**Six-axis floor robot arm for 350 kg**

**Who needs it and why**
- Car-body, foundry and machining plants move castings, welding guns and whole sub-frames with hoists or with two smaller robots. They want one arm that lifts and places these loads.
- We plan 300 a year.

**What it must do**
- Carry 350 kg at the flange, gripper included.
- Reach at least 2,500 mm from the base axis to the wrist centre.
- Hold load moments of 2,500 N m about the first two wrist axes and 1,100 N m about the tool axis.
- Carry 40 kg of customer equipment on the upper arm.
- Work all round the base, with no blind sector.
- Top joint speeds with the load of at least 95°/s at the base, 85°/s at shoulder and elbow, and 100, 100 and 160°/s at the wrist.
- Repeat a position within ±0.3 mm.
- Run 5,000 h of mixed work before a drive needs overhaul.

**Limits**
- Mass: 1,800 kg at most.
- Base with its connectors: within 1,050 x 850 mm.
- Installed drive power: about 30 kW.

**What it connects to**
- A concrete floor.
- Tools with the ISO 9409-1-200-6-M12 interface.
- A separate control cabinet, which supplies three-phase 400 V servo power, 24 V and encoder signals, and holds the stop circuit.

**Environment and safety**
- Dust, weld spatter and cutting fluid. The wrist reaches right into the work.
- Joint positions must be known after a power cut, without homing.
- ISO 10218-1: the three main axes need mechanical limits that stop the arm at full load, speed and reach.

# The design

**What 350 kg does at full stretch**

I number the joints J1 to J6 from the floor. J2 stands 400 mm in front of J1. The lower arm is 1,250 mm long, and the wrist centre lies 1,085 mm along and 280 mm above J3. Stretched out, that gives 400 + 1,250 + √(1,085² + 280²) = 2,771 mm. The 271 mm over the target helps where the robot can't stand close, but it adds 350 x 9.81 x 0.271 = 930 N m at J2.

The flange is 270 mm beyond the wrist centre, so the load hangs 2.64 m from J2: 350 x 9.81 x 2.64 = 9,060 N m. With the arm's own weight I estimate 18,500 N m at J2 and 6,600 N m at J3. These two figures size the robot.

**One chain, and no balancer**

A parallel linkage would put the J3 motor at the shoulder, but its bars restrict how far the arm can fold. I choose a plain serial chain.

A spring balancer giving 6,000 N m would bring J2 down to 12,500 N m. It would need the space behind the arm, where the J1 motor stands and into which the arm leans 40°. I leave it out, and J2 pays for that.

**Two drives for the shoulder**

One reducer of 14,000 N m, scaled from a 7,000 N m unit of 385 mm, would be about 385 x ∛2 = 485 mm across. The turret's cheeks are 394 mm round. So J2 gets two 7,000 N m cycloidal reducers, one on each side of the arm's foot, each with its own 5.5 kW motor. The arm is then held on both sides, and the controller has to share the torque.

- J2: the motors give 2 x 35 x 280 x 0.85 = 16,660 N m, and the reducers are rated at 14,000 N m over 6,000 h. Holding the stretched arm takes 18,500 / (2 x 280) = 33 N m from each 35 N m motor.
- J3: one identical drive, rated at 7,000 N m against 6,600 N m.
- J1: a 104:24 gear pair and a hollow 39:1 reducer give 35 x 169 x 0.82 = 4,850 N m.

**Keeping motors out of the spatter**

Motors in the wrist would be simple, but they and their cables would sit in spatter and coolant. Three of them weigh 37.5 kg. Behind the elbow they also balance the forearm, which saves about 37.5 x 9.81 x 1.38 = 510 N m at J3.

So three 2.7 kW motors sit behind the elbow and drive three concentric shafts. The reducers are at the wrist, so the J4 and J5 shafts carry only 13 x 2 = 26 N m each.

- J4: 13 x 266 x 0.83 = 2,870 N m.
- J5: 13 x 264 x 0.81 = 2,780 N m.
- J6: 13 x 129 x 0.75 = 1,260 N m.

The J4 reducer's bearings see 2,500 + 510 x 9.81 x 0.35 = 4,250 N m, counting about 160 kg of wrist, and are allowed 5,000 N m. The price is a long gear train to J6. About 2.4° of play at its input becomes 2.4 x 60 / 129 = 1.1 arcmin at the flange.

**A full circle, and then a stop**

A fixed J1 stop would take about 19° out of the circle. The stop dog therefore slides 58 mm each way in a guide, and the turret meets it firmly about 1° beyond ±180°. A polyurethane sleeve cushions it.

J2 and J3 stop on slugs of soft aluminium. The forward J2 slug is 60 mm across and sits 140 mm from the axis. At the drives' peak of 35,000 N m it carries 250 kN on 2,660 mm², or 94 MPa, which is only just below its yield of about 100 MPa. The weight of the loaded, stretched arm on top of that brings it to about 140 MPa, and it then takes a set. A crash crushes it, and it is then replaced.

**Castings, gears and plate at 300 a year**

The base, turret, lower arm, elbow housing, wrist body and tilt housing are sand-cast ductile iron. Welding such hollow, curved shapes would take many plates and leave stresses to relieve, and 300 a year doesn't repay permanent moulds. Sand casting asks for 1.5° of draft where a pattern is drawn, and 3 mm of stock on machined faces.

The forearm is cast aluminium A356, because its weight counts at both J2 and J3. Its waist is about 179 mm outside and 151 mm inside. With 5,300 N m there, the stress is 5,300,000 / 279,000 = 19 MPa.

Gears are 16MnCr5, hobbed or milled, case-hardened and superfinished. Their teeth are not ground after hardening, so each mesh is cut with 0.2 mm of backlash to keep it from running tight. Shafts are 42CrMo4 with ground seats. Most covers are laser-cut. Motors, reducers, bearings and seals are bought.

**Leads through a turning base**

Eight leads make a loose loop in the base, which takes up the turn of J1, and rise through an 88 mm sleeve in the hollow reducer. Six feed the J1 and J2 motors. The other two climb inside the lower arm, leave on the J3 axis and end in a junction box on the elbow housing. From there short leads run to the J3 motor and the three wrist motors, and none enters the forearm. A battery in the base keeps the encoders alive.

**Putting it together and keeping it running**

The turret goes onto the J1 reducer. The lower arm, with its reducers fitted, is slung between the cheeks, and a shim takes up the 1 mm gap at the far one. Sleeves centre each input gear from its reducer, so the casting's bore has no part in it. The upper arm is built on the bench and screwed to the J3 reducer. Splines inside the forearm let the wrist come off with its shafts. Every grease room has an outlet and an inlet; the J5 and J6 rooms share one inlet.

**Check against the brief**

- Payload 350 kg: not shown yet for holding with the load's centre at the flange, since 33 of 35 N m is a thin margin on an estimated arm weight, and J2 is above its lifetime rating at full reach. Missed there if the centre lies 0.46 m beyond the flange, as the wrist moments allow: J2 then needs about 20,100 N m, or 36 N m from each 35 N m motor, and J3 about 8,200 N m, which is above its rating. J2 therefore needs a ratio of 310: with the 40 kg on the upper arm that asks 20,600 / (2 x 310) = 33 N m, if the scales bear out my estimate of the arm's weight, and leaves a top speed of 95 x 280 / 310 = 86°/s. In steady work at this load the J3 reducer lasts only 6,000 x (7,000 / 8,200)^(10/3) = 3,500 h, so its mean torque must stay within 7,000 N m.
- Reach: met, 2,771 mm.
- Wrist moments: met at J6, with 1,260 N m against 1,100 N m. At J4 and J5, 2,870 and 2,780 N m leave 370 and 280 N m above the load's 2,500 N m. These margins also have to carry the wrist's own weight, whose moment is still to be worked out; if it is greater, their gear pairs need a higher ratio, and the mean torque must still stay within the 2,900 N m that their reducers are rated at.
- 40 kg on the upper arm: open as well. It adds about 500 N m at J2, which with the load's centre at the flange asks 19,000 / (2 x 280) = 34 N m from each 35 N m motor. The ratio of 310 brings that down to 31 N m.
- Full circle: met, ±180° at J1.
- Speeds: the motors can turn the joints at 105, 95, 95, 110, 110 and 180°/s. Under full load the target is missed: at full reach the rated 11 kW of the J2 motors lifts at 11,000 x 0.85 / 18,500 = 0.51 rad/s, or 29°/s, and only in short moves, since that takes 18,500 / (560 x 0.85) = 39 N m from each 35 N m motor. J3 and all three wrist axes also slow down at their full moments. At full reach 85°/s would take 18,500 x 1.48 / 0.85 = 32,000 W at J2 alone, more than the whole robot may have, so I ask the buyer: up to what reach and load must the speeds hold?
- Repeatability: to be tested. The main doubts are the J6 play and that of the J1 gears, 0.2 x 3,040 / (130 x 39) = 0.12 mm at the flange. If the test fails, these gears must be ground and cut with less backlash.
- 5,000 h: to be tested, since the life of the unground wrist gears is open. The J2 reducers last that long if their mean torque stays within 14,000 N m, but not in steady work at full reach, where 6,000 x (14,000 / 18,500)^(10/3) leaves about 2,400 h. That mean has to be worked out from the buyer's mix of work.
- Mass: undecided, 1,620 kg nominal. My sum of the pieces comes to about 1,710 kg, only 5% within the limit, and the scales have to settle it. Above 1,800 kg, the iron castings need thinner walls.
- Base: met, about 945 x 755 mm over connectors and drain.
- Drive power: met, 4 x 5.5 + 3 x 2.7 = 30.1 kW.
- Tool flange: met, six M12 threads on a 200 mm circle.
- Supply: met, two connectors for the 400 V power and one for 24 V and encoder signals.
- Encoder backup: met, 3,600 mAh / 0.3 mA = 12,000 h.
- Concrete floor: the foot takes eight M20 anchors, whose hold is to be tested on site.
- Sealing against dust and fluid: to be tested.
- Mechanical limits: missed at J1. At 105°/s the load alone carries 0.5 x 350 x 3.04² x 1.83² = 5.4 kJ, and I estimate that the J1 stop takes 1.5 kJ. It needs an absorber with a longer stroke, sized for load, arm and motor together and then crash-tested; the turret will run further past ±180°, and the leads need slack for that. The J2 and J3 stops are to be crash-tested, but first the crush of their slugs has to be worked out with arm and motors included: at J2 the load alone brings 0.5 x 350 x 2.64² x 1.66² = 3.4 kJ.

Three more weak spots remain. The full J2 peak of 35,000 N m exceeds the 34,300 N m allowed on the J1 bearings, and the J5 peak of 7,250 N m exceeds the 5,000 N m allowed on the J4 bearings, so the controller must limit both. With the elbow folded right in and J4 near 45° or 135°, the wrist can touch the lower arm before the J3 buffer has done its work; the controller must block that zone. And the unground wrist gears run at up to 20 m/s, so they will be louder and wear sooner than ground ones; if they don't last 5,000 h on test, they must be ground.

**Not yet in the model below**

- J1 absorber: holds up release.
- J2 ratio: likewise, and the arm has to be weighed for it.
- Speeds under load: the buyer's answer must come before release, as it may change the motors.

design.py (build123d, millimetres) builds the pieces and their assembly, and ends with product, the parts list, where each made piece names the folder of its shop programs. Its other words: bodies: what moves as one, the first standing still; joins: how the copies of a body hold; joints: a tree, each at 0 in the pose drawn; stops: copies that meet at the end of a range; couples: gears, screws, belts and cables; followers: pushed along until they touch; cables: drawn only; order: each copy with the way it comes from, and how far; show: about six seconds of the product at work; stands: false if it is held, hung or bolted down; mounted: what a wall, door or bench holds; pushed: stays until it is moved on; yearly: how many are made in a year; spec: the ratings, loads, sizes and flows of such a product; drives: what moves each axis; tools: tool points with their payload. Part 1 of 5:

FILE: design.py
"""Six-axis floor robot for 350 kg: twin shoulder drives, and a wrist driven through three concentric shafts."""

import math
from collections import namedtuple
from functools import cache
from itertools import accumulate

from build123d import *


Round = namedtuple("Round", "start outside inside cones", defaults=[(), ()])  # a turned shape: rows of (diameter, up to z); long lead-ins as (side, z, across, along)
OUT, IN = 1, -1
Teeth = namedtuple("Teeth", "module count start end")
Bolts = namedtuple("Bolts", "size points grip length sunk", defaults=[0])  # grip: what the screw clamps; sunk: its counterbore
Holes = namedtuple("Holes", "kind d depth at points")  # at: the face, its z pointing out of the metal


def ring(circle, count, start=0):
    return [(circle / 2 * math.cos(a), circle / 2 * math.sin(a)) for a in (math.radians(start + 360 * k / count) for k in range(count))]


def corners(a, b, x=0, y=0):
    return [(x + a / 2, y + b / 2), (x - a / 2, y + b / 2), (x - a / 2, y - b / 2), (x + a / 2, y - b / 2)]


def rounded_box(a, b, r, x=0, y=0):
    return [(*p, r) for p in corners(a - 2 * r, b - 2 * r, x, y)]


def about_x(half):
    return half + [(x, -y, *rest) for x, y, *rest in half[::-1] if y]


def about_y(half):
    return half + [(-x, y, *rest) for x, y, *rest in half[::-1] if x]


# ---- Axes. The arm points along -x; the near side is -y.
SHOULDER_OUT, SHOULDER_UP = 400, 740
ARM_LENGTH, ARM_LEAN = 1250, 18  # the lower arm leans back
ELBOW_RISE, FOREARM_LENGTH, FLANGE_OUT, FLANGE_THICK = 280, 1085, 270, 30
SHOULDER_RANGE, ELBOW_RANGE = [ARM_LEAN - 40, ARM_LEAN + 100], [ARM_LEAN - 80, ARM_LEAN + 90]
SHOULDER_OVERRUN, ELBOW_OVERRUN = 1.5, 0.5  # degrees from the controller's limits to the buffers

# ---- Shop sizes
DRAFT = 1.5  # degrees
STOCK = 3  # on cast faces that are machined
FIT, PRESS = 0.04, 0.04  # off and onto the shaft
PILOT, SNUG = 0.12, 0.01  # off a large spigot in a milled bore; off the bore or onto the shaft where a ring or hub is pressed
CLOSE = 0.02  # play of a large motor's pilot in its adapter, and of a gear on its motor's shaft
EDGE = 0.5  # lead-in chamfer of turned pieces
LEAD_ANGLE, PILOT_LEAD, SEAL_LEAD = 30, 1, 2  # lead-in of milled bores: its length at a pilot or seat, and where an O-ring goes in
LEAD_SLOPE = math.tan(math.radians(LEAD_ANGLE))
CLEARANCE = {3: 3.4, 4: 4.5, 5: 5.5, 6: 6.6, 8: 9, 10: 11, 12: 13.5, 16: 17.5, 20: 22}
HEAD = {3: 5.5, 4: 7, 5: 8.5, 6: 10, 8: 13, 10: 16, 12: 18, 16: 24}  # ISO 4762
SOCKET = {3: 2.5, 4: 3, 5: 4, 6: 5, 8: 6, 10: 8, 12: 10, 16: 14}
PITCH = {3: 0.5, 4: 0.7, 5: 0.8, 6: 1, 8: 1.25, 10: 1.5, 12: 1.75, 16: 2, 20: 2.5}
KEY, KEY_IN_SHAFT, KEY_IN_HUB, SHORT_KEY, LONG_KEY = 6, 3.5, 2.8, 16, 20  # DIN 6885 A 6 x 6
CIRCLIPS = {20: (19, 1.2, 1.3, 2.6, 4), 40: (37.5, 1.75, 1.85, 4.4, 6), 60: (57, 2, 2.15, 5.8, 7.4), 120: (117, 2, 2.15, 6, 6)}  # groove, thickness, slot, back, lug
BORE_CIRCLIP = (83.5, 2.5, 2.65, 7, 8.5)  # DIN 472, 80 x 2.5
BEARINGS = {"6004": (20, 42, 12), "6804": (20, 32, 7), "6808": (40, 52, 7), "6208": (40, 80, 18), "6909": (45, 68, 12), "6812": (60, 78, 10)}
PINION_SEAL, ROLL_SEAL, BEND_SEAL, WRIST_SEAL, TRUNNION_SEAL = (70, 90, 10), (60, 80, 10), (45, 55, 7), (45, 72, 8), (60, 80, 7)  # DIN 3760
SHIM, SHIM_RINGS = 1, {20: 28, 60: 75, 63: 80}  # every shim is picked to the measured gap or backlash; the rings are DIN 988
CORD, GLAND_DEPTH, GLAND_WIDTH = 3, 2.4, 4.15  # O-rings and their grooves
GASKET, GASKET_GAP = 2, 1.6  # flat rubber, as cut and as its screws draw it down
BACKLASH, SPLINE_PLAY, PRESSURE_ANGLE = 0.1, 0.02, 20  # on each gear, and on each half of a spline
PORT, NIPPLE_THREAD, PASSAGE = 6, 5.5, 5  # thread of the grease nipples and drain screws, and the hole behind it
PLUG, PLUG_PITCH = 8, 1  # the grease outlets: DIN 906 M8 x 1
DOWEL, SHEAR_PIN, PIN_NECK = (8, 20), (12, 28), 1  # m6 in H7; beside a round pin or a spigot stands a diamond pin, which takes up the error of their distance
ZERO, ZERO_DEPTH, ZERO_SPAN = 10, 12, 66  # reamed holes in both links of each joint: in the home pose a pin passes those of J1 and J5, and a gauge with two pins enters the others

# ---- Servo motors: the flange lies on z = 0, the shaft points down, the plugs stand on +x
Motor = namedtuple("Motor", "frame flange stator brake cap cap_d pilot circle screw shaft shaft_end key rotor plug encoder_side")
LARGE_MOTOR = Motor(176, 20, 135, 178, 230, 104, 114.3, 200, 12, 35, 79, (10, 3, 3.3, 45), 84, 44, 0)
WRIST_MOTOR = Motor(130, 14, 100, 135, 190, 90, 110, 145, 8, 24, 55, (8, 3, 3.3, 30), 60, 34, -90)
MOTOR_PILOT, MOTOR_SHOULDER = 3, 6  # how far pilot and shaft shoulder stand out
SOCKET_BOX, SOCKET_THREAD, ENCODER_PLUG, PLUG_LENGTH = 20, 12, 20, 42

Reducer = namedtuple("Reducer", "case carrier ratio torque tilting")  # ratio: with the case held; torque: the mean over a life of 6,000 h; tilting: what the main bearings are allowed, N m
SWIVEL_REDUCER = Reducer(Round(-152, [(440 - PILOT, -62), (520, -27)], [(381, -110.05), (410.1, -79.95), (381, -27)]), Round(-152, [(380, -110), (410, -80), (380, -26), (420, 0), (170 - PILOT, 8)], [(100, -131), (126, 8)]), 40, 4900, 34300)
SWIVEL_INPUT = Round(-130, [(125, 93), (120 - FIT, 131), (117, 133.15), (120 - FIT, 141)], [(104, 141)])
SWIVEL_KEY = (14, 3.5, 3.8)  # width, height over the shaft, depth in the hub
CARRIER_BORE = 128  # the pilot in the arm reducer's output
ARM_REDUCER = Reducer(Round(-107, [(336 - PILOT, -30), (385, -14)], [(44, -104), (265, -78.05), (300.1, -49.95), (265, -14)]),
                      Round(-103, [(264, -78), (300, -50), (264, -13), (290, 0)], [(61, -21.8), (44, -10), (CARRIER_BORE, 0)], [(OUT, 0, 8, 3), (IN, 0, SEAL_LEAD * LEAD_SLOPE, SEAL_LEAD)]), 281, 7000, 15000)
ARM_INPUT = Round(-103.8, [(60, -22)], [(0, -66), (20, -22)])
WRIST_REDUCER = Reducer(Round(-90, [(220 - PILOT, -41), (270 - PILOT, -25)], [(77, -87), (197, -65.05), (208.1, -44.95), (197, -25)]), Round(-86, [(196, -65), (208, -45), (196, -24), (228, 0), (128 - PILOT, 4)], [(81, -16.8), (77, 4)]), 133, 2900, 5000)
WRIST_INPUT = Round(-86.8, [(80, -17)], [(60, -17)])
FLANGE_REDUCER = Reducer(Round(-74, [(170 - PILOT, -40), (232, -24)], [(151, -60.05), (160.1, -44.95), (151, -24)]), Round(-74, [(150, -60), (160, -45), (150, -23), (186, 0), (60 - FIT, 5)], [(31, -29), (26, 5)]), 129, 1600, 4000)  # an anvil reaches its input through the carrier; the tool flange shuts that bore
FLANGE_INPUT = Round(-98, [(20 - FIT, -95.3), (19, -94), (20 + SNUG, -76 + SHIM), (30, -30)])
SWIVEL_CASE_BOLTS = Bolts(12, ring(490, 20, 9), 35, 55)
SWIVEL_OUTPUT_BOLTS = Bolts(16, ring(240, 12, 15), 38, 65)
ARM_CASE_BOLTS = Bolts(12, ring(362, 16, 11.25), 16, 35)
ARM_OUTPUT_BOLTS = Bolts(16, ring(204, 16, 11.25), 105, 130)
WRIST_CASE_BOLTS = Bolts(8, ring(248, 16, 11.25), 16, 35)
ROLL_CASE_BOLTS = WRIST_CASE_BOLTS._replace(length=40)  # a long thread, for the aluminium forearm; tightened to 37 N m
ROLL_OUTPUT_BOLTS = Bolts(12, ring(192, 12, 15), 28, 45)
THROUGH_BOLTS = Bolts(10, ring(168, 12), 75, 90, 11)
BEND_OUTPUT_BOLTS = THROUGH_BOLTS._replace(points=THROUGH_BOLTS.points[:6] + THROUGH_BOLTS.points[7:])  # none over the neck's bore
FLANGE_CASE_BOLTS = Bolts(8, ring(208, 12, 15), 16, 30)
FLANGE_BOLTS = Bolts(12, ring(100, 12, 15), 9, 25, 13)
BEND_PINS, FLANGE_DOWEL = ring(148, 2, 75), [(70, 0)]  # in the output faces of J5 and J6; that of J6 lies over the back of its carrier, which a ring anvil bears while it is pressed in

# ---- Base. Outlines run round circles (x, y, r); a negative r is a hollow bend
BASE_TOP, FOOT_HEIGHT, BASE_WALL = 200, 30, 17
BASE_PLATE = about_x([(478, 285, 15), (290, 340, -40), (150, 322, 50), (-150, 182, 190), (-325, 150, 90), (-405, 40, -40)])
BASE_SKIRT = [(0, 10), (352, 10), (350, 32), (268, 115, 90), (262, BASE_TOP + STOCK), (0, BASE_TOP + STOCK)]
BASE_ROOM = [(0, -30), (333, -30), (330, 26), (252, 105, 60), (250, 150, 15), (217, 162), (217, 230), (0, 230)]
SIDE_BLOCK, SIDE_BLOCK_TOP = about_x([(192, 290, 14), (80, 357, 14), (-80, 357, 14), (-192, 290, 14)]), 152
REAR_BOX, REAR_BOX_TOP = rounded_box(340, 504, 24, 328), 162
ANCHORS = about_x([(325, 276), (255, 285), (-250, 290), (-362, 160)])  # for M20 floor bolts, clear of the battery cover
EDGE_HOLE_ANGLE = 245  # a thread in the near edge of the foot
SWIVEL_OUTLET_Z, BASE_ZERO_Z = 128, 188  # both on the far side
DRAIN_PIPE = Round(-PLUG, [(PLUG, 0), (12, 160)], [(4, 150), (PLUG, 160)])  # from the bottom of the J1 reducer out through the side block
SIDE_SEAT, SIDE_COVER, SIDE_WINDOW = 366, (156, 86, 3), (100, 50)
SIDE_COVER_AT = (0, 47)
BATTERY_SEAT, BATTERY_COVER, BATTERY_WINDOW = 246, (116, 112, 3), (84, 84)
BATTERY_COVER_AT = (418, 90)
REAR_SEAT, CONNECTOR_PLATE, REAR_WINDOW = 492, (450, 100, 4), (420, 64)
CONNECTOR_PLATE_AT, REAR_LEDGE = (0, 97), 45
SIDE_COVER_BOLTS = Bolts(5, corners(136, 68), 3, 12)
BATTERY_COVER_BOLTS = Bolts(5, corners(100, 98), 3, 12)
CONNECTOR_PLATE_BOLTS = Bolts(6, corners(430, 84) + [(0, 42), (0, -42)], 4, 12)
MOUTH_SIDE = [(447, 202, 30), (254, 272, -40), (0, 0, 330), (66, 319, 30), (-66, 319, 30)]  # the underside's opening
BASE_MOUTH = [*MOUTH_SIDE, MOUTH_SIDE[2], *((x, -y, r) for x, y, r in MOUTH_SIDE[::-1])]
BOTTOM_SEAT, BOTTOM_LEDGE = 11, (16, 28)  # a cover lies this far up, on a ledge of this width and height
BOTTOM_COVER_BOLTS = Bolts(5, about_x([(469, 110), (350, 224), (198, 254), (62, 341), (-62, 341), (-207, 247), (-309, 90)]), 3, 12)
DOG_Y, DOG_SEAT = -316, 140  # the guide is sunk in a pocket whose ends take the blow
DOG, DOG_AT, DOG_TRAVEL, DOG_PLAY = Round(0, [(76, 8), (64, 26), (44, 96)]), -45, 58, 0.3  # it slides, so that J1 makes a full turn before it stops; in a crash its pin bends
DOG_BUFFER = Round(26, [(64, 96)], [(43.5, 96)])
DOG_GUIDE, DOG_GUIDE_THICK = about_y([(66, -26, 22), (128, 10, 22), (66, 26, 22)]), 25
DOG_BOLTS, DOG_BOSS = Bolts(16, [(-124, 10), (124, 10)], 8, 30, 17), (22, 96)  # bosses under the roof keep the threads blind

# ---- Turret
TURRET_FACE, TUB_FLOOR, TUB_TOP = 262, 300, 420
SOLE = [(0, TURRET_FACE - STOCK), (150, TURRET_FACE - STOCK), (236, 292), (238, 254), (252, 254), (254, 296), (300, 297, 6), (300, 322, 6), (0, 322)]
TUB, TUB_ROOM = [(236, 80, 26), (0, 0, 165), (236, -80, 26)], [(160, 0, 70), (0, 0, 138)]
CHEEK_R, CHEEK_IN, CHEEK_EDGE, CHEEK_OUT, CHEEK_BEVEL, CHEEK_WALL = 197, 167, 252, 282, 34, 21
CHEEK_FOOT = [(-640, 410, -190), (-410, 390, 30), (-240, 345, 40), (110, 335, 30), (98, 428, 40)]
CHEEK_WINDOW = [(-348, 522, 48), (-348, 498, 48)]
HUB_R, HUB_PAD, HUB_BORE, HUB_RECESS, HUB_LENGTH = 132, 226, 130, 248, 105
SHOULDER_FACE = 165  # the reducers' output faces, each side of the middle
SHOULDER_SHIM = [(0, 0, 122), (-134, 22, -10), (-192, 0, 12), (-134, -22, -10)]  # takes up the arm's play at the far cheek; it is held by its tab
CHEEK_HOLE, SOLE_HOLES, SOLE_HOLE_Z = (-273, 447), (180, 187.5, 195), 310  # three threads in the sole's front edge, at these angles
APRON = [(-434, 470, 8), (-434, 374, 20), (-235, 308), (-235, 321), (-260, 336), (-414, 388, 12), (-414, 470, 8)]  # wall and floor between the cheeks
APRON_HOLE = (64, 426)
STRIKER, STRIKER_Y = about_y([(20, 177, 4), (20, 240, 12), (60, 296, 12), (60, 345, 8)]), (275, 347)  # meets the J1 stop dog just above its guide
STRIKER_ROOT = rounded_box(120, 46, 8, 0, 322)  # ties it to the far cheek
TURRET_WEBS, WEB = (-95, 90), 20
TURRET_LUGS = [(-85, 130, 305), (160, 76, 290)]  # x, length, out to y; for fork pockets
LUG_Z, LUG_HEIGHT, LUG_THREAD = 324, 48, 16
GUARD_PAD, GUARD_FACE = (-SHOULDER_OUT, SHOULDER_UP + 152), 284
GUARD_BOLTS = Bolts(8, corners(100, 28), 3, 16)
GUARD_R, GUARD_INNER_R, GUARD_SPAN, GUARD_WIDTH, GUARD_SHEET = 228, 128, (15, 165), 114, 3

BUFFER_BOLTS = Bolts(8, [(0, 0)], 8, 20)  # its head lies under the upset height
BUFFERS = {name: Round(0, [(d, high)], [(CLEARANCE[BUFFER_BOLTS.size], BUFFER_BOLTS.grip), (HEAD[BUFFER_BOLTS.size] + 1.5, high)])
           for name, d, high in (("Shoulder buffer", 60, 80), ("Heel buffer", 40, 60), ("Stop buffer", 40, 36))}

# ---- J2 stops. Leaning forward, a bridge in the slot of the arm's foot meets one buffer; leaning back, two heels meet a buffer each
BUFFER_SEAT = (84, 45)
BRIDGE_ANGLE, BRIDGE_R, BRIDGE = 158, 140, (78, 50)  # its face lies at this angle from the arm's +x towards +z
HEEL_R, HEEL_Y, HEEL = 247, 107, [(273, 12, 12), (273, 26, 12), (190, 108, 12), (180, 12, 12)]
STOP_WEB, BRIDGE_WEB_Y = 26, 28  # webs carry the buffers' seats down to the apron and the gear case
BRIDGE_WEB = [(-336, 614), (-349, 544), (-424, 466), (-424, 384), (-262, 330), (-240, 312), (-150, 312), (-150, 410), (-172, 418), (-172, 450), (-290, 606)]
HEEL_WEB = [(-285, 548), (-330, 352), (-262, 330), (-240, 312), (-108, 312), (-108, 405), (-152, 415), (-232, 502)]

# ---- J1 gear case
SWIVEL_OFFSET, SWIVEL_COVER = 160, 25
SWIVEL_COVER_BOLTS = Bolts(8, ring(302, 8, 22.5)[1:7] + [(244, 88), (244, -88)], SWIVEL_COVER, 40)
SWIVEL_DOWELS = [(205, 98), (-107, -107)]  # they set the centres of the gears
CENTRE_TEETH = Teeth(2.5, 104, 10, 38)
CENTRE_GEAR = Round(0, [(150, 10), (265, 38)], [(120, 38)])
SWIVEL_TEETH = Teeth(2.5, 24, -138, -106)
SWIVEL_PINION = Round(-138, [(65, -106), (52, -46), (70, -6)], [(11, -79), (35, -6)])
CABLE_SLEEVE = Round(-333, [(100 - PILOT, -326), (95.2, -321.85), (100 - PILOT, -12), (95.2, -7.85), (100 - PILOT, 0), (136, 8)], [(88, 8)])
SLEEVE_BOLTS = Bolts(6, ring(119, 4, 45), 8, 20)
SLEEVE_LINER = Round(-5, [(98, 0), (CABLE_SLEEVE.inside[0][0] + 0.6, 20)], [(80, 20)], [(IN, -5, 6, 8)])  # keeps the leads off the sleeve's lower edge

# ---- Drive of the four large motors
# At J2 and J3 screws draw the sleeve's nose into the reducer's output, and the adapter's nose into the sleeve, each with a light press: the hub's bore has no part in centring the input gear
SLEEVE_BORE = 116
ADAPTER = Round(-24, [(SLEEVE_BORE + SNUG, -12), (HUB_BORE - PILOT, -8), (HUB_BORE - 2 * GLAND_DEPTH, -8 + GLAND_WIDTH), (HUB_BORE - PILOT, 0), (176, 35), (232, 55)], [(74, 20), (90, 49), (LARGE_MOTOR.pilot + CLOSE, 55)])
ADAPTER_SQUARE, ADAPTER_SEAL_AT, ADAPTER_PORT_AT, ADAPTER_PORT_ANGLE = 180, 20, 10, 22.5  # grease goes in here, and comes out behind the reducer
ADAPTER_BOLTS = Bolts(10, ring(152, 4), 44, 60, 11)
LARGE_MOTOR_BOLTS = Bolts(12, ring(LARGE_MOTOR.circle, 4, 45), LARGE_MOTOR.flange, 40)
CENTRING_SLEEVE = Round(-10, [(CARRIER_BORE + SNUG, -6), (CARRIER_BORE - 2 * GLAND_DEPTH, -6 + GLAND_WIDTH), (CARRIER_BORE + SNUG, 0), (HUB_BORE - PILOT, 8), (HUB_BORE - 2 * GLAND_DEPTH, 8 + GLAND_WIDTH), (HUB_BORE - PILOT, 92)],
                        [(76, -2), (SLEEVE_BORE, 92)])
CENTRING_BOLTS = Bolts(6, ring(96, 4, 45), 8, 20)
INPUT_TEETH = Teeth(2, 16, -210, -184)
INPUT_GEAR = Round(-210, [(36, -184), (26, -166), (52, -46), (70, -6)], [(12, -79), (35, -6)])

# ---- Lower arm: z runs along it, x to the rear. One skin flows from the foot through the neck into the round head.
# Rows of (z, half depth, near side, far side, near corner, far corner across and deep, how far the front swells out towards the far side)
ARM_PARTING, ARM_CRANK, NECK_BLEND = 78, 690, 36
ARM_ROWS = [(-20, 188, -140, 140, 23, 32, 32, 188), (130, 214, -140, 140, 26, 32, 32, 214), (310, 243, -140, 128, 30, 32, 32, 243), (430, 238, -140, 116, 30, 32, 32, 238),
            (610, 202, -140, 114, 30, 32, 32, 202), (745, 172, -140, 136, 30, 36, 38, 172), (820, 157, -137, 176, 30, 40, 50, 157), (890, 142, -78, 222, 30, 44, 64, 146),
            (945, 129, 8, 256, 28, 46, 74, 143), (1005, 118, 47, 274, 22, 48, 80, 147), (1070, 112, 47, 280, 14, 50, 84, 163), (1130, 112, 47, 284, 6, 54, 90, 179),
            (1190, 112, 47, 287, 5, 66, 110, 190), (1240, 112, 47, 287, 5, 86, 146, 196), (ARM_LENGTH, 112, 47, 287, 5, 86, 146, 196)]
ARM_WALLS, ARM_ROOM_FROM, ARM_ROOM_CORNER = (17, 14), 85, 12  # front and rear; both sides
FOOT_R, FOOT_FACE, FOOT_SEAT = 200, 135, 404
SLOT_HALF, SLOT_TOP, POCKET_FLOOR, POCKET_BOSS = 74, 186, 46, 182
POCKET_GAP, FOOT_OUTLET = 3, (-95, -100)  # grease leaves behind each reducer
HEAD_FACE, HEAD_R, HEAD_BACK, HEAD_BACK_SEAT, HEAD_OPENING, HEAD_FLOOR = 50, 196, 284, 370, 110, 139
ARM_ZERO_ANGLE, FOOT_ZERO_Y, HEAD_ZERO_Y = 202.5, 116, 68  # between two screws of the reducers
ARM_HOLE, ARM_SLOTS, ARM_SLOT = (92, 810), [(-90, 244), (90, 244)], (50, 14)
# J3 stops. Folding down, a buffer of the elbow housing meets the top of a rib on the front of the neck; folding up, another meets a steel wedge under the head
RIB_ANGLE, RIB_R, RIB_Y = 211, 235, 196  # where the buffer meets its top, about J3
RIB_TOP, RIB_TAIL, RIB_TAIL_AT, RIB_EDGE = about_x([(-4, 0, 26), (-68, 40, 8)]), about_x([(0, 0, 12), (-14, 9, 2)]), (-133, 1005), 4
STOP_AT, STOP_SEAT_Y, STOP_HEIGHT, STOP_PLAY = (-22, 1004), 44, 68, 0.1
STOP_WIDTH, STOP_LENGTH, STOP_TAPER, STOP_CORNER = 34, 72, 7, 3  # the wedge: its width at the middle, and the angle of each flank
STOP_PAD, STOP_PAD_Y, STOP_PAD_HOLE = [(22, 1026, 14), (-72, 1024, 16), (-70, 984, 16), (-30, 958, 14), (22, 958, 14)], (80, 20), (-66, 1016)  # the wedge stands in a slot across it, whose walls take the blow
STOP_BUFFER_UP = 48
STOP_BOLTS = Bolts(12, [(0, -20), (0, 12)], 55, 75, 13)
HEAD_COVER, HEAD_COVER_HOLE, HEAD_COVER_BOSS = (160, 3), 50, (212, 19)  # the boss inside keeps its threads blind
HEAD_COVER_BOLTS = Bolts(6, ring(136, 4, 45), 3, 12)

# ---- Elbow housing: the origin lies on J3, x to the rear. Sections are (y, z, r)
ELBOW_FACE, BARREL_R, BARREL_NEAR, BARREL_RECESS, BARREL_RIB = 20, 200, -135, 172, 180
CASE_FRONT, CASE_REAR, CASE_WALL, CASE_FLANGE, FOREARM_PILOT = -175, 180, 13, (184, 26), 200
CASE_SECTIONS = {-160: [(0, 215, 70), (70, 225, 70), (95, 315, 72), (0, 355, 98)], -120: [(0, 203, 52), (120, 212, 52), (124, 328, 54), (0, 370, 86)],
                 -70: [(0, 192, 38), (146, 199, 38), (146, 340, 38), (0, 392, 76)], 130: [(0, 192, 38), (146, 199, 38), (146, 340, 38), (0, 420, 72)]}
CASE_END, CASE_END_AT, CASE_RIM = about_y([(0, 194, 40), (148, 200, 40), (148, 342, 40), (115, 440, -40), (36, 516, 40)]), 112, 24
CASE_PAD, CASE_PAD_AT, CASE_PAD_FACE = (110, 100), (12, 310), 188  # under the junction box
CASE_BOSSES = [[(44, z, 16), (-60, z, 16)] for z in (245, 331)]  # on the near wall
TOP_PAD, TOP_PAD_AT, TOP_PAD_FACE = (110, 130), 62, 498  # for 50 kg of equipment
BULKHEAD, GEAR_ROOM = (68, 87), 174  # the floor behind the bulkhead is milled to this diameter round the roll gear
ELBOW_LUG, ELBOW_LUG_Y = [(-144, -243, 30), (-68, -162, 10), (-158, -76, 10)], 92  # its eye, then its root on the barrel's rim
ELBOW_WEB = [(150, 200, 20), (-40, 200, 20), (160, 70, 20)]  # under the gear case, on the near side
# The lugs of the two buffers, as (outward, behind the seat, r) and from y to y: one behind the forearm's flange on the far side, one at the rear of the barrel
ELBOW_STOPS = [([(15, 8, 8), (16, 66, 10), (-12, 56, 8), (-16, 8, 8)], (146, 220)), ([(18, 6, 6), (18, 26, 6), (-50, 54, 12), (-84, 54, 6), (-84, 6, 6)], (-40, 17))]
STOP_RIBS, STOP_RIB = (10, 26), 18  # they tie the barrel to its hub under the rear lug's face and heel
ELBOW_REST = 266  # a flat on that lug, which the casting stands on in its fixture
CASE_HOLES = [(100, 209), (100, 341)]  # two threads in the gear case's near wall
LID, LID_DOWELS = 20, [(135, 173), (-135, 173)]
LID_BOLTS = Bolts(8, about_y([(62, 169), (176, 225), (148, 370), (66, 422), (0, 546)]), 11, 25, 9)
WRIST_MOTOR_BOLTS = Bolts(8, ring(WRIST_MOTOR.circle, 4, 45), WRIST_MOTOR.flange, 30)
SIDE_MOTOR_OUT, SIDE_MOTOR_ANGLE, TOP_MOTOR_UP, IDLER_UP = 120, 14, 200, 100

# ---- Junction box on the far side of the gear case: z runs from its floor to its lid, x to the rear, y down
JUNCTION_BOX, JUNCTION_AT = (170, 180, 126), (-22, 364)
JUNCTION_WALL, JUNCTION_CORNER = 7, 6
JUNCTION_ROOM = rounded_box(*(size - 2 * JUNCTION_WALL for size in JUNCTION_BOX[:2]), 21)  # its round corners leave metal for the lid's screws
JUNCTION_BOLTS = Bolts(6, corners(56, 44, 28, 42), JUNCTION_WALL, 16)  # inside, through the floor
JUNCTION_LID_BOLTS = Bolts(5, corners(154, 164), 3, 16)
RAIL, RAIL_AT, RAIL_BOSS = (35, 152, 7.5), (-40, 16), 8  # EN 60715 top-hat rail, at x and z
RAIL_BOLTS = Bolts(4, [(0, -68), (0, 68)], 1, 8)
TERMINALS, TERMINAL_PITCH, TERMINAL_DECKS = 12, 10.2, [(60, 30), (36, 58)]  # width and height of the power deck and of the signal deck
GLAND_SIZES, GLAND_PITCH = {4: (12, 15), 6: (12, 15), 8: (16, 19), 12: (20, 24), 14: (20, 24), 22: (32, 36)}, 1.5  # for each lead: the EN 60423 thread and the hexagon
MOTOR_LEADS = [(12, 6), (12, 6), (12, 6), (14, 8)]  # power and encoder: J6, J4, J5, J3
GLANDS = [(pair[row], 40 * k - 60, z) for row, z in enumerate((33, 65)) for k, pair in enumerate(MOTOR_LEADS)]  # in its rear wall, as (lead, y, z)
INLETS = [(22, 40, 100), (12, -8, 100), (4, -46, 100)]  # likewise: both trunks, and the earth strap of the lower arm

# ---- Wrist input gears and shafts; z runs forward from above J3
ROLL_PINION, ROLL_PINION_TEETH = Round(-109, [(84, -91), (40, -6)], [(15, -101), (9, -55), (24, -6)]), Teeth(2, 40, -109, -91)
BEND_PINION, BEND_PINION_TEETH = Round(-76, [(84, -58), (40, -6)], [(9, -55), (24, -6)]), Teeth(2, 40, -76, -58)
TWIST_PINION, TWIST_PINION_TEETH = Round(-61, [(40, -47), (84, -29), (40, -6)], [(9, -55), (24, -6)]), Teeth(2, 40, -47, -29)
ROLL_GEAR, ROLL_TEETH = Round(-114, [(76, -108), (164, -92), (70, -87)], [(60, -87)]), Teeth(2, 80, -108, -92)
BEND_GEAR, BEND_TEETH = Round(-147, [(56, -141), (164, -125), (56, -122), (44, -120)], [(40, -120)]), Teeth(2, 80, -141, -125)
TWIST_GEAR, TWIST_TEETH = Round(-180, [(30, -170), (84, -154), (25, -153)], [(20 - SNUG, -153)]), Teeth(2, 40, -170, -154)
IDLER_PIN = Round(-17, [(20 + PRESS, 0), (44, 9.5), (27, 12), (20 + SNUG, 24), (19, 25.3), (20 - FIT, 28)])  # its collar keeps the idler on the bearing
IDLER_WASHER = (8.4, 23, 4)  # DIN 6340
IDLER_BOLTS = Bolts(8, [(0, 0)], LID + IDLER_PIN.start + IDLER_WASHER[2], 20)  # draws the collar onto the aluminium lid, which eases its press when warm; tightened to 25 N m
ELBOW_IDLER, ELBOW_IDLER_TEETH = Round(10, [(124, 26)], [(36, 12), (42 - SNUG, 26)]), Teeth(2, 60, 10, 26)
ROLL_SHAFT = Round(-120, [(60 - FIT, -116.15), (57, -114), (60 - FIT, -87), (60 + SNUG, -77), (66, 110), (78, 175)], [(52 - SNUG, -113), (48, 122), (60, 175)])
BEND_SEAL_AT = 752  # in the roll tube's mouth: it keeps the J4 reducer's grease out of the gap round the bend shaft
ROLL_TUBE = Round(125, [(60 - 2 * FIT, 175), (65, 660), (60, 695), (60 - FIT, 700.5), (57, 702.65), (60 - FIT, 760)], [(48, BEND_SEAL_AT), (BEND_SEAL[1], 760)],
                  [(IN, 760, PILOT_LEAD * LEAD_SLOPE, PILOT_LEAD)])  # held between the roll shaft and, by a circlip, the reducer's input
BEND_TUBE = Round(-153, [(40 - FIT, -148.85), (37.5, -147), (40 - FIT, -120), (40 + SNUG, -113), (45, 465)], [(32 - SNUG, -146), (27, 410), (32 - SNUG, 425), (33.6, 465)], [(IN, 425, 0.3, 0.3), (IN, 465, 4, 4)])
BEND_SHAFT = Round(435, [(39, 463), (32, 478), (45, BEND_SEAL_AT - 4), (45 - FIT, 832), (45, 997), (40 + SNUG, 1015), (40 - FIT, 1041), (37.5, 1042.85), (40 - FIT, 1045)], [(27, 1038), (32 - SNUG, 1045)], [(OUT, 435, 3.5, 4), (OUT, 478, 2, 4)])  # both seals and the floating bearing share a hardened track
TWIST_ROD = Round(-192, [(20 + SNUG, -146), (22, 408), (20 + SNUG, 418), (14, 430), (19, 455)], [], [(OUT, -146, 0.3, 0.3), (OUT, 408, 0.3, 0.3), (OUT, 455, 3.5, 5)])
TWIST_SHAFT = Round(430, [(25, 1035), (23, 1038), (20 + SNUG, 1063), (19, 1064.3), (20 - FIT, 1067)], [(15.2, 462), (0, 1067)], [(IN, 430, 3.5, 4)])
# Involute splines let the wrist come off. The outer one meets first; the bend shaft's bore holds the twist shaft within 1 of its rod, and the cones take in 5
BEND_SPLINE, TWIST_SPLINE = Teeth(1.5, 24, BEND_SHAFT.start, BEND_SHAFT.outside[0][1]), Teeth(1, 17, *(z for _, z in TWIST_ROD.outside[-2:]))

# ---- Forearm
FOREARM_ROOT, FOREARM_TIP = -CASE_FRONT, 749
FOREARM_FLANGE, FOREARM_SPIGOT, FOREARM_SEAT = (360, 25), 8, 298  # the screws' seat is turned from this diameter out
FOREARM_SKIN = [(103, 164), (103, 172), (182, 172), (182, 202), (146, 202, 8), (116, 240, 120), (96, 380, 600), (88, 552, 120), (142, 650, 50), (142, FOREARM_TIP + STOCK, 6)]
FOREARM_WALL, FOREARM_THROAT, FOREARM_PORT_AT = (666, 684), 68, 692  # a wall with a seal shuts the grease room of J4
FOREARM_ROOM = [(88, 130), (88, 230, 40), (82, 380, 600), (74, 558, 130), (107, 630, 30), (107, FOREARM_WALL[0], 8), *((FOREARM_THROAT / 2 - STOCK, z) for z in FOREARM_WALL), (107, FOREARM_WALL[1], 4), (107, 790)]
FOREARM_ZERO_AT = 738
FOREARM_BOLTS, FOREARM_THREAD = Bolts(12, ring(325, 16, 11.25), FOREARM_FLANGE[1], 45), 20  # tightened to 80 N m
FOREARM_WASHER = (13, 24, 2.5)  # ISO 7089, hardened: they keep the heads from sinking into the cast aluminium
FOREARM_PADS, FOREARM_PAD = [(272, 116), (496, 96)], (60, 36)  # how far along, and how high; the front one is all but flush
FOREARM_PAD_THREADS = [(-16, 0), (16, 0)]  # for the user's hoses and valves

# ---- Wrist: the origin lies at its centre, z runs to the flange, y along J5
ROLL_FACE, BEND_FACE, TWIST_FACE = -295, 58, FLANGE_OUT - FLANGE_THICK  # the output faces of its three reducers
NECK = [(112, ROLL_FACE - STOCK), (112, -264), (82, -264, 3), (60, -200, 50), (60, 0)]
NECK_SEAT = (172, ROLL_FACE + ROLL_OUTPUT_BOLTS.grip)  # back-faced for the screws: from this diameter out, at this z
NECK_BORE, KNUCKLE_R, KNUCKLE_NEAR, KNUCKLE_ROOM, KNUCKLE_FLOOR = 100, 70, -72, 52, -51
KNUCKLE_FLANGE = [(KNUCKLE_R, 33, 8), (92, 33, 6), (105, 41, 3), (105, BEND_FACE + STOCK)]  # bevelled, so that the cone of the J6 barrel clears it as cast
KNUCKLE_SEATS = [(TRUNNION_SEAL[1], 7.5), (BEARINGS["6812"][1] - SNUG, 17.5)]  # diameter and depth: the seal, and the bearing behind it
NECK_CORE, NECK_ZERO, NECK_BOSS = 101, -80, (15, 71)  # cored beyond the cartridge's seat; the boss of the J5 zero hole: radius, out to y
CARTRIDGE = Round(-285, [(126, -277), (NECK_BORE - PILOT, -270), (NECK_BORE - 2 * GLAND_DEPTH, -270 + GLAND_WIDTH), (NECK_BORE - PILOT, -182), (92, -61)],
                  [(72, -277), (68 - SNUG, -263), (62, -88), (80 - SNUG, -69.15), (BORE_CIRCLIP[0], -66.5), (80 + FIT, -61)])  # a shim and a circlip hold the bevel gears' bearing against its shoulder
CARTRIDGE_BOLTS = Bolts(5, ring(114, 6), 8, 20)
DRUM_R, DRUM_NEAR, DRUM_FAR, DRUM_BORE, DRUM_THROAT = 151, 64, 152, 270, 232  # the bore is the pilot of the J5 reducer's flange
DRUM_BRIDGE = [(168, 62, 26), (0, 0, DRUM_R), (168, -62, 26)]
BARREL = [(0, 87), (28, 96, 20), (42, 124), (100, 152, 6), (118, 174, 10), (118, 200 + STOCK), (0, 200 + STOCK)]
SIDE_CASE, SIDE_CASE_ROOM = rounded_box(272, 166, 36, 42), rounded_box(228, 126, 22, 48)
SIDE_CASE_IN, SIDE_CASE_FLOOR, SIDE_CASE_FACE, SIDE_COVER_THICK = -75, -92, -130, 8
WRIST_COVER_BOLTS = Bolts(5, about_x([(170, 25), (140, 73), (88, 73), (36, 73), (-16, 73), (-62, 68), (-82, 25)]), SIDE_COVER_THICK, 16)
WRIST_COVER_PORTS = [(58, 44), (58, -44)]
DRUM_COVER = Round(-9, [(DRUM_BORE - PILOT, -6.5), (DRUM_BORE - 2 * GLAND_DEPTH, -6.5 + GLAND_WIDTH), (DRUM_BORE - PILOT, 0), (300, 8)], [(250, 0), (0, 8)])
DRUM_COVER_BOLTS = Bolts(5, ring(288, 8, 22.5), 8, 16)
PIN_LUG, PIN_HOLES = rounded_box(64, 60, 12, 168, 96), [(152, 112), (186, 112)]  # takes a fixture
CROSS_OFFSET, NOSE_R, NOSE_ROOM = 124, 38, 32
TRUNNION_BORE, TRUNNION_FLATS = 62, 66
TRUNNION = Round(48, [(60 - FIT, 65), (TRUNNION_SEAL[0], 73), (TRUNNION_BORE - PILOT, 80), (TRUNNION_BORE - 2 * GLAND_DEPTH, 80 + GLAND_WIDTH), (TRUNNION_BORE - PILOT, 92), (100, 100)],
                 [(42 - SNUG, 60), (36, 88), (42 - SNUG, 100)], [(OUT, 48, 1.5, 4), (OUT, 73, 0.3, 0.5)])  # its cone leads the seal's lip on
TRUNNION_BOLTS = Bolts(6, [(0, 41), (0, -41)], 8, 20)
CROSS_SHAFT = Round(18, [(20 - FIT, 20.7), (19, 22), (20 + SNUG, 40 + SHIM), (26, 48), (20 + SNUG, 118), (19, 119.3), (20 - FIT, 122)])
CROSS_GEAR, CROSS_TEETH = Round(100, [(30, 103), (66, 118)], [(20 - SNUG, 118)]), Teeth(2, 31, 103, 118)
WRIST_IDLER, WRIST_IDLER_TEETH = Round(10, [(66, 26)], [(36, 12), (42 - SNUG, 26)]), Teeth(2, 31, 10, 26)
BEND_STUB = Round(40, [(40 - FIT, 42.15), (37.5, 44), (40 - FIT, 70), (72, 75 - SHIM), (60 + 2 * SNUG, 130)])  # it is pressed in up to its collar and a shim
Bevel = namedtuple("Bevel", "module count width bore recess front hub land back")
LARGE_BEVEL, SMALL_BEVEL = Bevel(4, 22, 15, 40, 56, 44, 60, 52, 70), Bevel(3, 18, 10, 20 - SNUG, 0, 22, 34, 25, 40)
TOOL_FLANGE = Round(0, [(250, FLANGE_THICK)], [(60, 6), (0, 22), (125, 28), (160, FLANGE_THICK)])  # ISO 9409-1-200-6-M12
TOOL_THREADS, TOOL_DOWEL = ring(200, 6, 30), [(100, 0)]
POINTER, POINTER_SEAT, POINTER_AT = (64, 44, 5), 121, 205  # points at the flange's zero hole
POINTER_BOLTS = Bolts(5, [(-19, 13), (-19, -13)], POINTER[2], 12)

# ---- Electrics in the base
BOARD, BOARD_AT, STANDOFF = (78, 42, 1.6), (0, 19), (12, 4.2)  # standoff: length, shank
BOARD_BOLTS = Bolts(3, corners(70, 34), BOARD[2], 8)
BOARD_PLUGS = [(23, -13), (-6, 12)]  # battery in, encoders out
BATTERY_PACK, BATTERY_AT = (78, 32, 18), (0, -23)
BATTERY_BOLTS = Bolts(3, [(-34, 0), (34, 0)], 2, 8)
Connector = namedtuple("Connector", "size cutout bolts")  # heavy-duty bulkhead housings of the sizes 24B and 16B
POWER_CONNECTOR = Connector((140, 43, 29), (108, 35), Bolts(4, corners(130, 32), 4, 10))
SIGNAL_CONNECTOR = Connector((113, 43, 29), (82, 35), Bolts(4, corners(103, 32), 4, 10))
CONNECTOR_ROW = [(POWER_CONNECTOR, -141), (POWER_CONNECTOR, 4), (SIGNAL_CONNECTOR, 155)]  # J3 to J6; J1 and J2; brakes and encoders
CONNECTOR_BACK, GLAND_LENGTH, GLAND_THREAD = 22, 22, 7
EARTH_LUG, EARTH_BOLTS = (12, 1.5, 5.6, 26), Bolts(6, [(0, 0)], 1.5, 12)  # the lug: ring, thickness, barrel, length from the screw
PLATE_EARTH, BASE_EARTHS, ARM_EARTH = (86, -18), (-122, 122), (-68, 68)  # each on bare, machined metal
ROOF_BAR, ROOF_BAR_AT = (36, 276), (285, 118)  # under the rear box's roof, at x and z; it carries the harness clamp and both earth screws

# ---- The harness in the two grommets that grip it: (diameter, x, y) of each lead
SLEEVE_LEADS = [(14, 24, 8), (8, 26, -10), (14, -8, -26), (8, 10, -28), (14, -8, 26), (8, 10, 28), (22, -22, 0), (12, 2, 0)]  # power, then encoder: J1, J2 near, J2 far, the trunks
HEAD_LEADS = [(22, 0, 8), (12, 0, -12)]
SLEEVE_GROMMET = Round(-14, [(CABLE_SLEEVE.inside[0][0] + 0.6, 0), (100, 4)])
HEAD_GROMMET = Round(-3, [(HEAD_COVER_HOLE + 8, 0), (HEAD_COVER_HOLE + 0.6, HEAD_COVER[1]), (HEAD_COVER_HOLE + 8, HEAD_COVER[1] + 3)])

# ---- Split clamps, whose screws draw the two halves onto a row of leads
Clamp = namedtuple("Clamp", "leads bolts")
CLAMP_HALF, CLAMP_GAP, CLAMP_END, CLAMP_SQUEEZE = (30, 18), 7, 12, 0.5  # width and height; between two leads; beyond the screws; off a lead's diameter
CLAMP_ORDER = [6, 2, 4, 0, 7, 3, 5, 1]  # of the sleeve's leads in the base's clamp
CLAMP_BOLTS = Bolts(6, [(x, 0) for x, _ in ARM_SLOTS], 2 * CLAMP_HALF[1], 50)  # in the arm, a driver reaches them through the two slots
CLAMPS = {"Harness clamp": Clamp([SLEEVE_LEADS[k][0] for k in CLAMP_ORDER], CLAMP_BOLTS), "Trunk clamp": Clamp([d for d, *_ in HEAD_LEADS], CLAMP_BOLTS),
          "Lead clamp": Clamp([14, 8], CLAMP_BOLTS._replace(points=[(-24, 0), (24, 0)]))}
CLAMP_WASHER = (6.4, 18, 1.6)  # ISO 7093
CLAMP_POST, LEAD_CLAMP_AT = 16, (-152, 205)  # radius of the posts in the arm; y and z on the gear case's lid, above all that the lower arm sweeps
BASE_LOOP, LOOP_HEIGHT, LOOP_BEND = [(-45, -165), (-140, -172), (-203, -80), (-203, 50), (-130, 165), (0, 195), (100, 150)], 54, 72  # slack for J1, from the sleeve to the clamp


# ---------------------------------------------------------------- frames
X, Y, Z = Vector(1, 0, 0), Vector(0, 1, 0), Vector(0, 0, 1)
HERE, TURN_OVER = Location(), Rot(180, 0, 0)
CUT = Mode.SUBTRACT


def facing(origin, z, x):
    return Plane(origin, x, z).location


def up(z):
    return Pos(0, 0, z)


def spin(angle):
    return Rot(0, 0, angle)


def end(shape):
    return shape.outside[-1][1]


def radial(angle, r, y):
    """A face on a boss about y; the angle counts from +x towards +z."""
    return Rot(0, -angle, 0) * facing((r, y, 0), X, Y)


SIDE = facing((0, 0, 0), -Y, X)  # sketches in (x, z), seen from the near side
ALONG_X = facing((0, 0, 0), X, Y)  # sketches in (y, z)
ALONG_Y = facing((0, 0, 0), Y, Z)  # sketches in (z, x)
SHOULDER = Pos(-SHOULDER_OUT, 0, SHOULDER_UP)
ARM = SHOULDER * Rot(0, ARM_LEAN, 0)
ELBOW = Pos((ARM * up(ARM_LENGTH)).position)
SHAFT_LINE = facing((0, 0, ELBOW_RISE), -X, Z)  # in the elbow housing
FOREARM = ELBOW * SHAFT_LINE
WRIST = FOREARM * up(FOREARM_LENGTH)


# ---------------------------------------------------------------- sketches and features
def outline(points):
    """A polygon; a third number rounds that corner."""
    with BuildSketch() as flat:
        Polygon(*[p[:2] for p in points], align=None)
        for x, y, *radius in points:
            if radius:
                fillet(flat.vertices().sort_by_distance((x, y, 0))[0], radius[0])
    return flat.sketch


def grown(circles, by):
    return [(x, y, r + by) for x, y, r in circles]


def belt(circles):
    """Start, middle and end of each arc of a belt laid anticlockwise round circles (x, y, r)."""
    spans, arcs = [], []
    for (x0, y0, r0), (x1, y1, r1) in zip(circles, circles[1:] + circles[:1]):
        spans.append(math.atan2(y1 - y0, x1 - x0) - math.acos((r0 - r1) / math.hypot(x1 - x0, y1 - y0)))
    for (x, y, r), come, go in zip(circles, spans[-1:] + spans, spans):
        wrap = (go - come) % math.tau - (math.tau if r < 0 else 0)
        arcs.append([(x + r * math.cos(come + k * wrap / 2), y + r * math.sin(come + k * wrap / 2)) for k in range(3)])
    return arcs


def around(circles):
    with BuildSketch() as flat:
        if len(circles) == 1:
            with Locations(circles[0][:2]):
                Circle(circles[0][2])
        else:
            arcs = belt(circles)
            with BuildLine():
                for arc, following in zip(arcs, arcs[1:] + arcs[:1]):
                    ThreePointArc(*arc)
                    Line(arc[2], following[0])
            make_face()
    return flat.sketch


def slab(sketch, z0, z1, at=HERE, mode=Mode.ADD):
    extrude(at * up(z0) * sketch, z1 - z0, dir=Plane(at).z_dir, mode=mode)


def rod(d, z0, z1, at=HERE, mode=Mode.ADD):
    with Locations(at * up((z0 + z1) / 2)):
        Cylinder(d / 2, abs(z1 - z0), mode=mode)


def brick(a, b, z0, z1, at=HERE, mode=Mode.ADD):
    with Locations(at * up((z0 + z1) / 2)):
        Box(a, b, abs(z1 - z0), mode=mode)


def turned(profile, at=HERE, mode=Mode.ADD):
    """Revolves points (r, z) about the frame's z."""
    revolve(at * SIDE * outline(profile), Axis.Z.located(at), mode=mode)


def solid_of(profile):
    return [(0, profile[0][1]), *profile, (0, profile[-1][1])]


def lead_in(d, at=HERE, depth=PILOT_LEAD):
    """The chamfer of a bore that opens in the frame's z = 0."""
    turned(solid_of([(d / 2 - LEAD_SLOPE, -depth - 1), (d / 2 + depth * LEAD_SLOPE, 0)]), at, CUT)


def lean(height):
    return abs(height) * math.tan(math.radians(DRAFT))


def hump(circles, z0, z1, edge=0, at=HERE, mode=Mode.ADD):
    """A drafted boss from z0 to z1, its far edge rounded."""
    with BuildPart() as boss:
        loft([up(z0) * around(circles), up(z1) * around(grown(circles, -lean(z1 - z0)))], ruled=True)
        if edge:
            fillet(boss.edges().group_by(Axis.Z)[-1 if z1 > z0 else 0], edge)
    add(at * boss.part, mode=mode)

def eased(rows, count):
    """Rows at even steps, on curves that pass through the given ones and never overshoot them."""
    steps = [math.hypot(b[0] - a[0], max(abs(v - u) for u, v in zip(a[1:], b[1:]))) for a, b in zip(rows, rows[1:])]
    rates = [[(v - u) / h for u, v in zip(a, b)] for a, b, h in zip(rows, rows[1:], steps)]
    slopes = [rates[0], *([2 * p * q / (p + q) if p * q > 0 else 0 for p, q in zip(a, b)] for a, b in zip(rates, rates[1:])), rates[-1]]
    starts, out = [0, *accumulate(steps)], []
    for i in range(count):
        s = i * starts[-1] / (count - 1)
        k = max(j for j in range(len(steps)) if starts[j] <= s)
        t, h = (s - starts[k]) / steps[k], steps[k]
        out.append([(1 + 2 * t) * (1 - t) ** 2 * a + t * (1 - t) ** 2 * h * p + t * t * (3 - 2 * t) * b + t * t * (t - 1) * h * q for a, b, p, q in zip(rows[k], rows[k + 1], slopes[k], slopes[k + 1])])
    return out


def contour(shape):
    """The outside and the inside of a turned shape as points (r, z), with lead-in chamfers; grooves and screw holes keep sharp edges."""
    sides, cones = [], {(side, z): size for side, z, *size in shape.cones}
    for rows, out in ((shape.outside, OUT), (shape.inside or [(0, end(shape))], IN)):
        starts, points = [shape.start] + [z for _, z in rows], []
        near = [-out * 1000, *(d for d, _ in rows), -out * 1000]
        groove = [False, *(z1 - z0 < 4.2 and out * (near[k] - d) > 0 < out * (near[k + 2] - d) for k, ((d, z1), z0) in enumerate(zip(rows, starts))), False]
        for k, ((d, z1), z0) in enumerate(zip(rows, starts)):
            for z, way, j in ((z0, 1, k), (z1, -1, k + 2)):
                across, along = cones.get((out, z), (EDGE, EDGE))
                chamfered = d > (0 if out > 0 else 15) and out * (d - near[j]) > 3 * EDGE and z1 - z0 > 3 * EDGE and not groove[j]
                points += [(d / 2 - out * across, z), (d / 2, z + way * along)][::way] if chamfered else [(d / 2, z)]
        sides.append(points)
    return sides


def lathe(shape, at=HERE, mode=Mode.ADD):
    outside, inside = contour(shape)
    turned(outside + inside[::-1], at, mode)


def clear(bolts, at):
    """The clearance holes of a screwed joint, with their counterbores."""
    holes = [Holes("drill", CLEARANCE[bolts.size], bolts.sunk + bolts.grip, at, bolts.points)]
    return holes + [Holes("sink", HEAD[bolts.size] + 1.5, bolts.sunk, at, bolts.points)] * bool(bolts.sunk)


def tapped(bolts, at, depth=None):
    return [Holes("tap", bolts.size, depth or bolts.length - bolts.grip + 3 * PITCH[bolts.size], at, bolts.points)]


def dowel_holes(pin, at, points, depth=None):
    return Holes("ream", pin[0], depth or pin[1] / 2 + 2, at, points)


def zero_hole(at, depth=ZERO_DEPTH):
    return Holes("ream", ZERO, depth, at, [(0, 0)])


def port(kind, at, length):
    """The thread of a nipple ("tap") or of an outlet plug ("fine"), and the passage behind it."""
    return [Holes("drill", PASSAGE, length, at, [(0, 0)]), Holes(kind, PORT if kind == "tap" else PLUG, 10, at, [(0, 0)])]


def bore_holes(patterns):
    for holes in patterns:
        with Locations([holes.at * Pos(*p, -holes.depth / 2) for p in holes.points]):
            Cylinder(holes.d / 2, holes.depth, mode=CUT)


def hub_keyway(bore, z0, z1, width=KEY, depth=KEY_IN_HUB):
    brick(bore / 2 + depth, width, z0, z1, Pos((bore / 2 + depth) / 2, 0), CUT)


def key_seat(d, z):
    """The floor of a shaft's keyway, on its +x side."""
    return facing((d / 2 - KEY_IN_SHAFT, 0, z), X, Z)


def key_outline(length, width=KEY):
    with BuildSketch() as flat:
        SlotOverall(length, width)
    return flat.sketch


def shaft_keyways(seats):
    for d, z, length in seats:
        slab(key_outline(length), 0, KEY, key_seat(d, z), CUT)


def hexagon(across):
    with BuildSketch() as flat:
        RegularPolygon(across / 2, 6, major_radius=False)
    return flat.sketch


def gap_flank(module, count, backlash, tip=1.2):
    """One flank of an involute tooth gap that is centred on +x, from the root up."""
    angle = math.radians(PRESSURE_ANGLE)
    pitch = module * count / 2
    base, root, top = pitch * math.cos(angle), pitch - 1.25 * module, pitch + tip * module
    involute = lambda a: math.tan(a) - a
    half = lambda r: math.pi / (2 * count) + backlash / (2 * pitch) - involute(angle) + involute(math.acos(min(base / r, 1)))
    low = max(base, root + 0.2 * module)
    return [(r * math.cos(half(r)), r * math.sin(half(r))) for r in (root, low, (low + top) / 2, top)]


def gap(flank):
    root, low, middle, top = flank
    other = [(x, -y) for x, y in flank]
    with BuildSketch() as flat:
        with BuildLine():
            Polyline(other[1], other[0], root, low)
            ThreePointArc(low, middle, top)
            Line(top, other[3])
            ThreePointArc(*other[1:])
        make_face()
    return flat.sketch


def tooth_gaps(teeth, backlash=BACKLASH):
    """All gaps of a spur gear that has a tooth on +x."""
    with BuildSketch() as gaps:
        with PolarLocations(0, teeth.count, 180 / teeth.count):
            add(gap(gap_flank(teeth.module, teeth.count, backlash)))
    return gaps.sketch


def spline_socket(teeth):
    """The section of the hole that a shaft with these teeth slides in."""
    with BuildSketch() as flat:
        Circle(teeth.module * (teeth.count / 2 + 1.05))
        add(tooth_gaps(teeth, -SPLINE_PLAY), mode=CUT)
    return flat.sketch


def meshed(driver, follower, towards, turned_by=0):
    """The angle at which a gear that lies that way from another falls into its teeth."""
    return towards + 180 + (180 + (towards - turned_by) * driver.count) / follower.count


# ---------------------------------------------------------------- base
SIDE_COVER_FACE = SIDE * Pos(*SIDE_COVER_AT, SIDE_SEAT)
BATTERY_FACE = SIDE * Pos(*BATTERY_COVER_AT, BATTERY_SEAT)
REAR_FACE = ALONG_X * Pos(*CONNECTOR_PLATE_AT, REAR_SEAT)
DOG_FACE, BOTTOM_FACE = Pos(0, DOG_Y, DOG_SEAT), up(BOTTOM_SEAT) * TURN_OVER
BASE_SEATS = [(SIDE_COVER_FACE, SIDE_COVER, SIDE_WINDOW), (BATTERY_FACE, BATTERY_COVER, BATTERY_WINDOW), (REAR_FACE, CONNECTOR_PLATE, REAR_WINDOW)]
SEAT_MARGIN, SEAT_CORNER, WINDOW_DEPTH = 4, 9, 30
DOG_SEAT_OUTLINE = [(x, y - 24 * (y < 0), r) for x, y, r in grown(DOG_GUIDE, DOG_PLAY / 2)]  # open to the outside
BAR_FACE = facing((ROOF_BAR_AT[0], 0, ROOF_BAR_AT[1]), -Z, Y)
BASE_EARTH_FACES = [BAR_FACE * Pos(y, 0) * spin(90) for y in BASE_EARTHS]
SWIVEL_OUTLET = facing((0, SWIVEL_REDUCER.case.outside[0][0] / 2, SWIVEL_OUTLET_Z), Y, Z)
BASE_ZERO = facing((0, BASE_SKIRT[4][0] + 1.5, BASE_ZERO_Z), Y, Z)
BASE_EDGE = Pos(BASE_PLATE[3][0], -BASE_PLATE[3][1], FOOT_HEIGHT / 2 - 2) * spin(EDGE_HOLE_ANGLE) * ALONG_X * up(BASE_PLATE[3][2])
BASE_HOLES = [*tapped(SWIVEL_CASE_BOLTS, up(BASE_TOP)), *tapped(DOG_BOLTS, DOG_FACE), *tapped(SIDE_COVER_BOLTS, SIDE_COVER_FACE),
              *tapped(BATTERY_COVER_BOLTS, BATTERY_FACE), *tapped(CONNECTOR_PLATE_BOLTS, REAR_FACE, 10),
              *tapped(BOTTOM_COVER_BOLTS, BOTTOM_FACE), Holes("drill", CLEARANCE[20], FOOT_HEIGHT, up(FOOT_HEIGHT), ANCHORS),
              *tapped(CLAMP_BOLTS, BAR_FACE), *(h for face in BASE_EARTH_FACES for h in tapped(EARTH_BOLTS, face)), zero_hole(BASE_ZERO), Holes("tap", 10, 14, BASE_EDGE, [(0, 0)]),
              Holes("drill", CLEARANCE[12], 118, SWIVEL_OUTLET * up(DRAIN_PIPE.inside[0][1] - 2), [(0, 0)])]


def seat_outline(cover):
    return rounded_box(cover[0] + 2 * SEAT_MARGIN, cover[1] + 2 * SEAT_MARGIN, SEAT_CORNER)


@cache
def base_skin():
    with BuildPart() as skin:
        hump(BASE_PLATE, -STOCK, FOOT_HEIGHT, 5)
        turned(BASE_SKIRT)
        hump(SIDE_BLOCK, -STOCK, SIDE_BLOCK_TOP, 7)
        hump(REAR_BOX, -STOCK, REAR_BOX_TOP, 14)
    return skin.part


@cache
def base_room():
    with BuildPart() as room:
        turned(BASE_ROOM)
        hump(about_x([(160, 268, 20), (70, 330, 20), (-70, 330, 20), (-160, 268, 20)]), -20, SIDE_BLOCK_TOP - 36, 10)
        for x, y in DOG_BOLTS.points:
            hump([(x, DOG_Y + y, DOG_BOSS[0])], SIDE_BLOCK_TOP, DOG_BOSS[1], mode=CUT)
        hump(rounded_box(320, 466, 20, 318), -20, REAR_BOX_TOP - BASE_WALL, 10)
        hump(rounded_box(*ROOF_BAR, 8, ROOF_BAR_AT[0]), REAR_BOX_TOP - BASE_WALL + 1, ROOF_BAR_AT[1] - STOCK, mode=CUT)
        brick(1200, 1200, -40, BOTTOM_LEDGE[1], mode=CUT)
        slab(around(grown(BASE_MOUTH, -BOTTOM_LEDGE[0])), -20, BOTTOM_LEDGE[1] + 1)
        for face, _, window in BASE_SEATS:
            slab(around(rounded_box(*window, 6)), -WINDOW_DEPTH, WINDOW_DEPTH, face)
    return room.part


def make_base():
    with BuildPart() as base:
        add(base_skin())
        add(base_room(), mode=CUT)
        brick(1200, 1200, -2 * STOCK, 0, mode=CUT)
        slab(around(BASE_MOUTH), 0, BOTTOM_SEAT, mode=CUT)
        rod(600, BASE_TOP, BASE_TOP + 2 * STOCK, mode=CUT)
        rod(SWIVEL_REDUCER.case.outside[0][0] + PILOT, 140, BASE_TOP, mode=CUT)
        lead_in(SWIVEL_REDUCER.case.outside[0][0] + PILOT, up(BASE_TOP))
        slab(around(DOG_SEAT_OUTLINE), 0, DOG_GUIDE_THICK, DOG_FACE, CUT)
        brick(*ROOF_BAR[::-1], 0, STOCK, BAR_FACE, CUT)
        for face, cover, _ in BASE_SEATS[:2]:
            slab(around(seat_outline(cover)), 0, 12, face, CUT)
        brick(40, 600, REAR_LEDGE, BASE_TOP, Pos(REAR_SEAT + 20, 0), CUT)
        bore_holes(BASE_HOLES)
    return base.part


# ---------------------------------------------------------------- turret
NEAR_HUB, FAR_HUB = (SHOULDER * facing((0, side * SHOULDER_FACE, 0), side * Y, -Z) for side in (-1, 1))
GUARD_FACES = [facing((GUARD_PAD[0], side * GUARD_FACE, GUARD_PAD[1]), side * Y, X) for side in (-1, 1)]
LUG_FACES = [facing((x, side * out, LUG_Z), side * Y, X) for x, _, out in TURRET_LUGS for side in (-1, 1)]
SOLE_FACES = [spin(angle) * facing((SOLE[-2][0], 0, SOLE_HOLE_Z), X, Z) for angle in SOLE_HOLES]
BRIDGE_FACE = SIDE * spin(BRIDGE_ANGLE) * facing((BRIDGE_R, 0, 0), Y, X)  # in the arm, like the heels
HEEL_FACES = [facing((HEEL_R, side * HEEL_Y, 0), -Z, X) for side in (-1, 1)]
BUFFER_SEATS = [SHOULDER * Rot(0, ARM_LEAN - travel, 0) * face * up(end(BUFFERS[name])) * TURN_OVER
                for name, travel, faces in (("Shoulder buffer", SHOULDER_RANGE[1] + SHOULDER_OVERRUN, [BRIDGE_FACE]), ("Heel buffer", SHOULDER_RANGE[0] - SHOULDER_OVERRUN, HEEL_FACES)) for face in faces]


def hub_holes(hub):
    return clear(ARM_OUTPUT_BOLTS, hub * up(HUB_LENGTH)) + tapped(ADAPTER_BOLTS, hub * up(HUB_LENGTH))
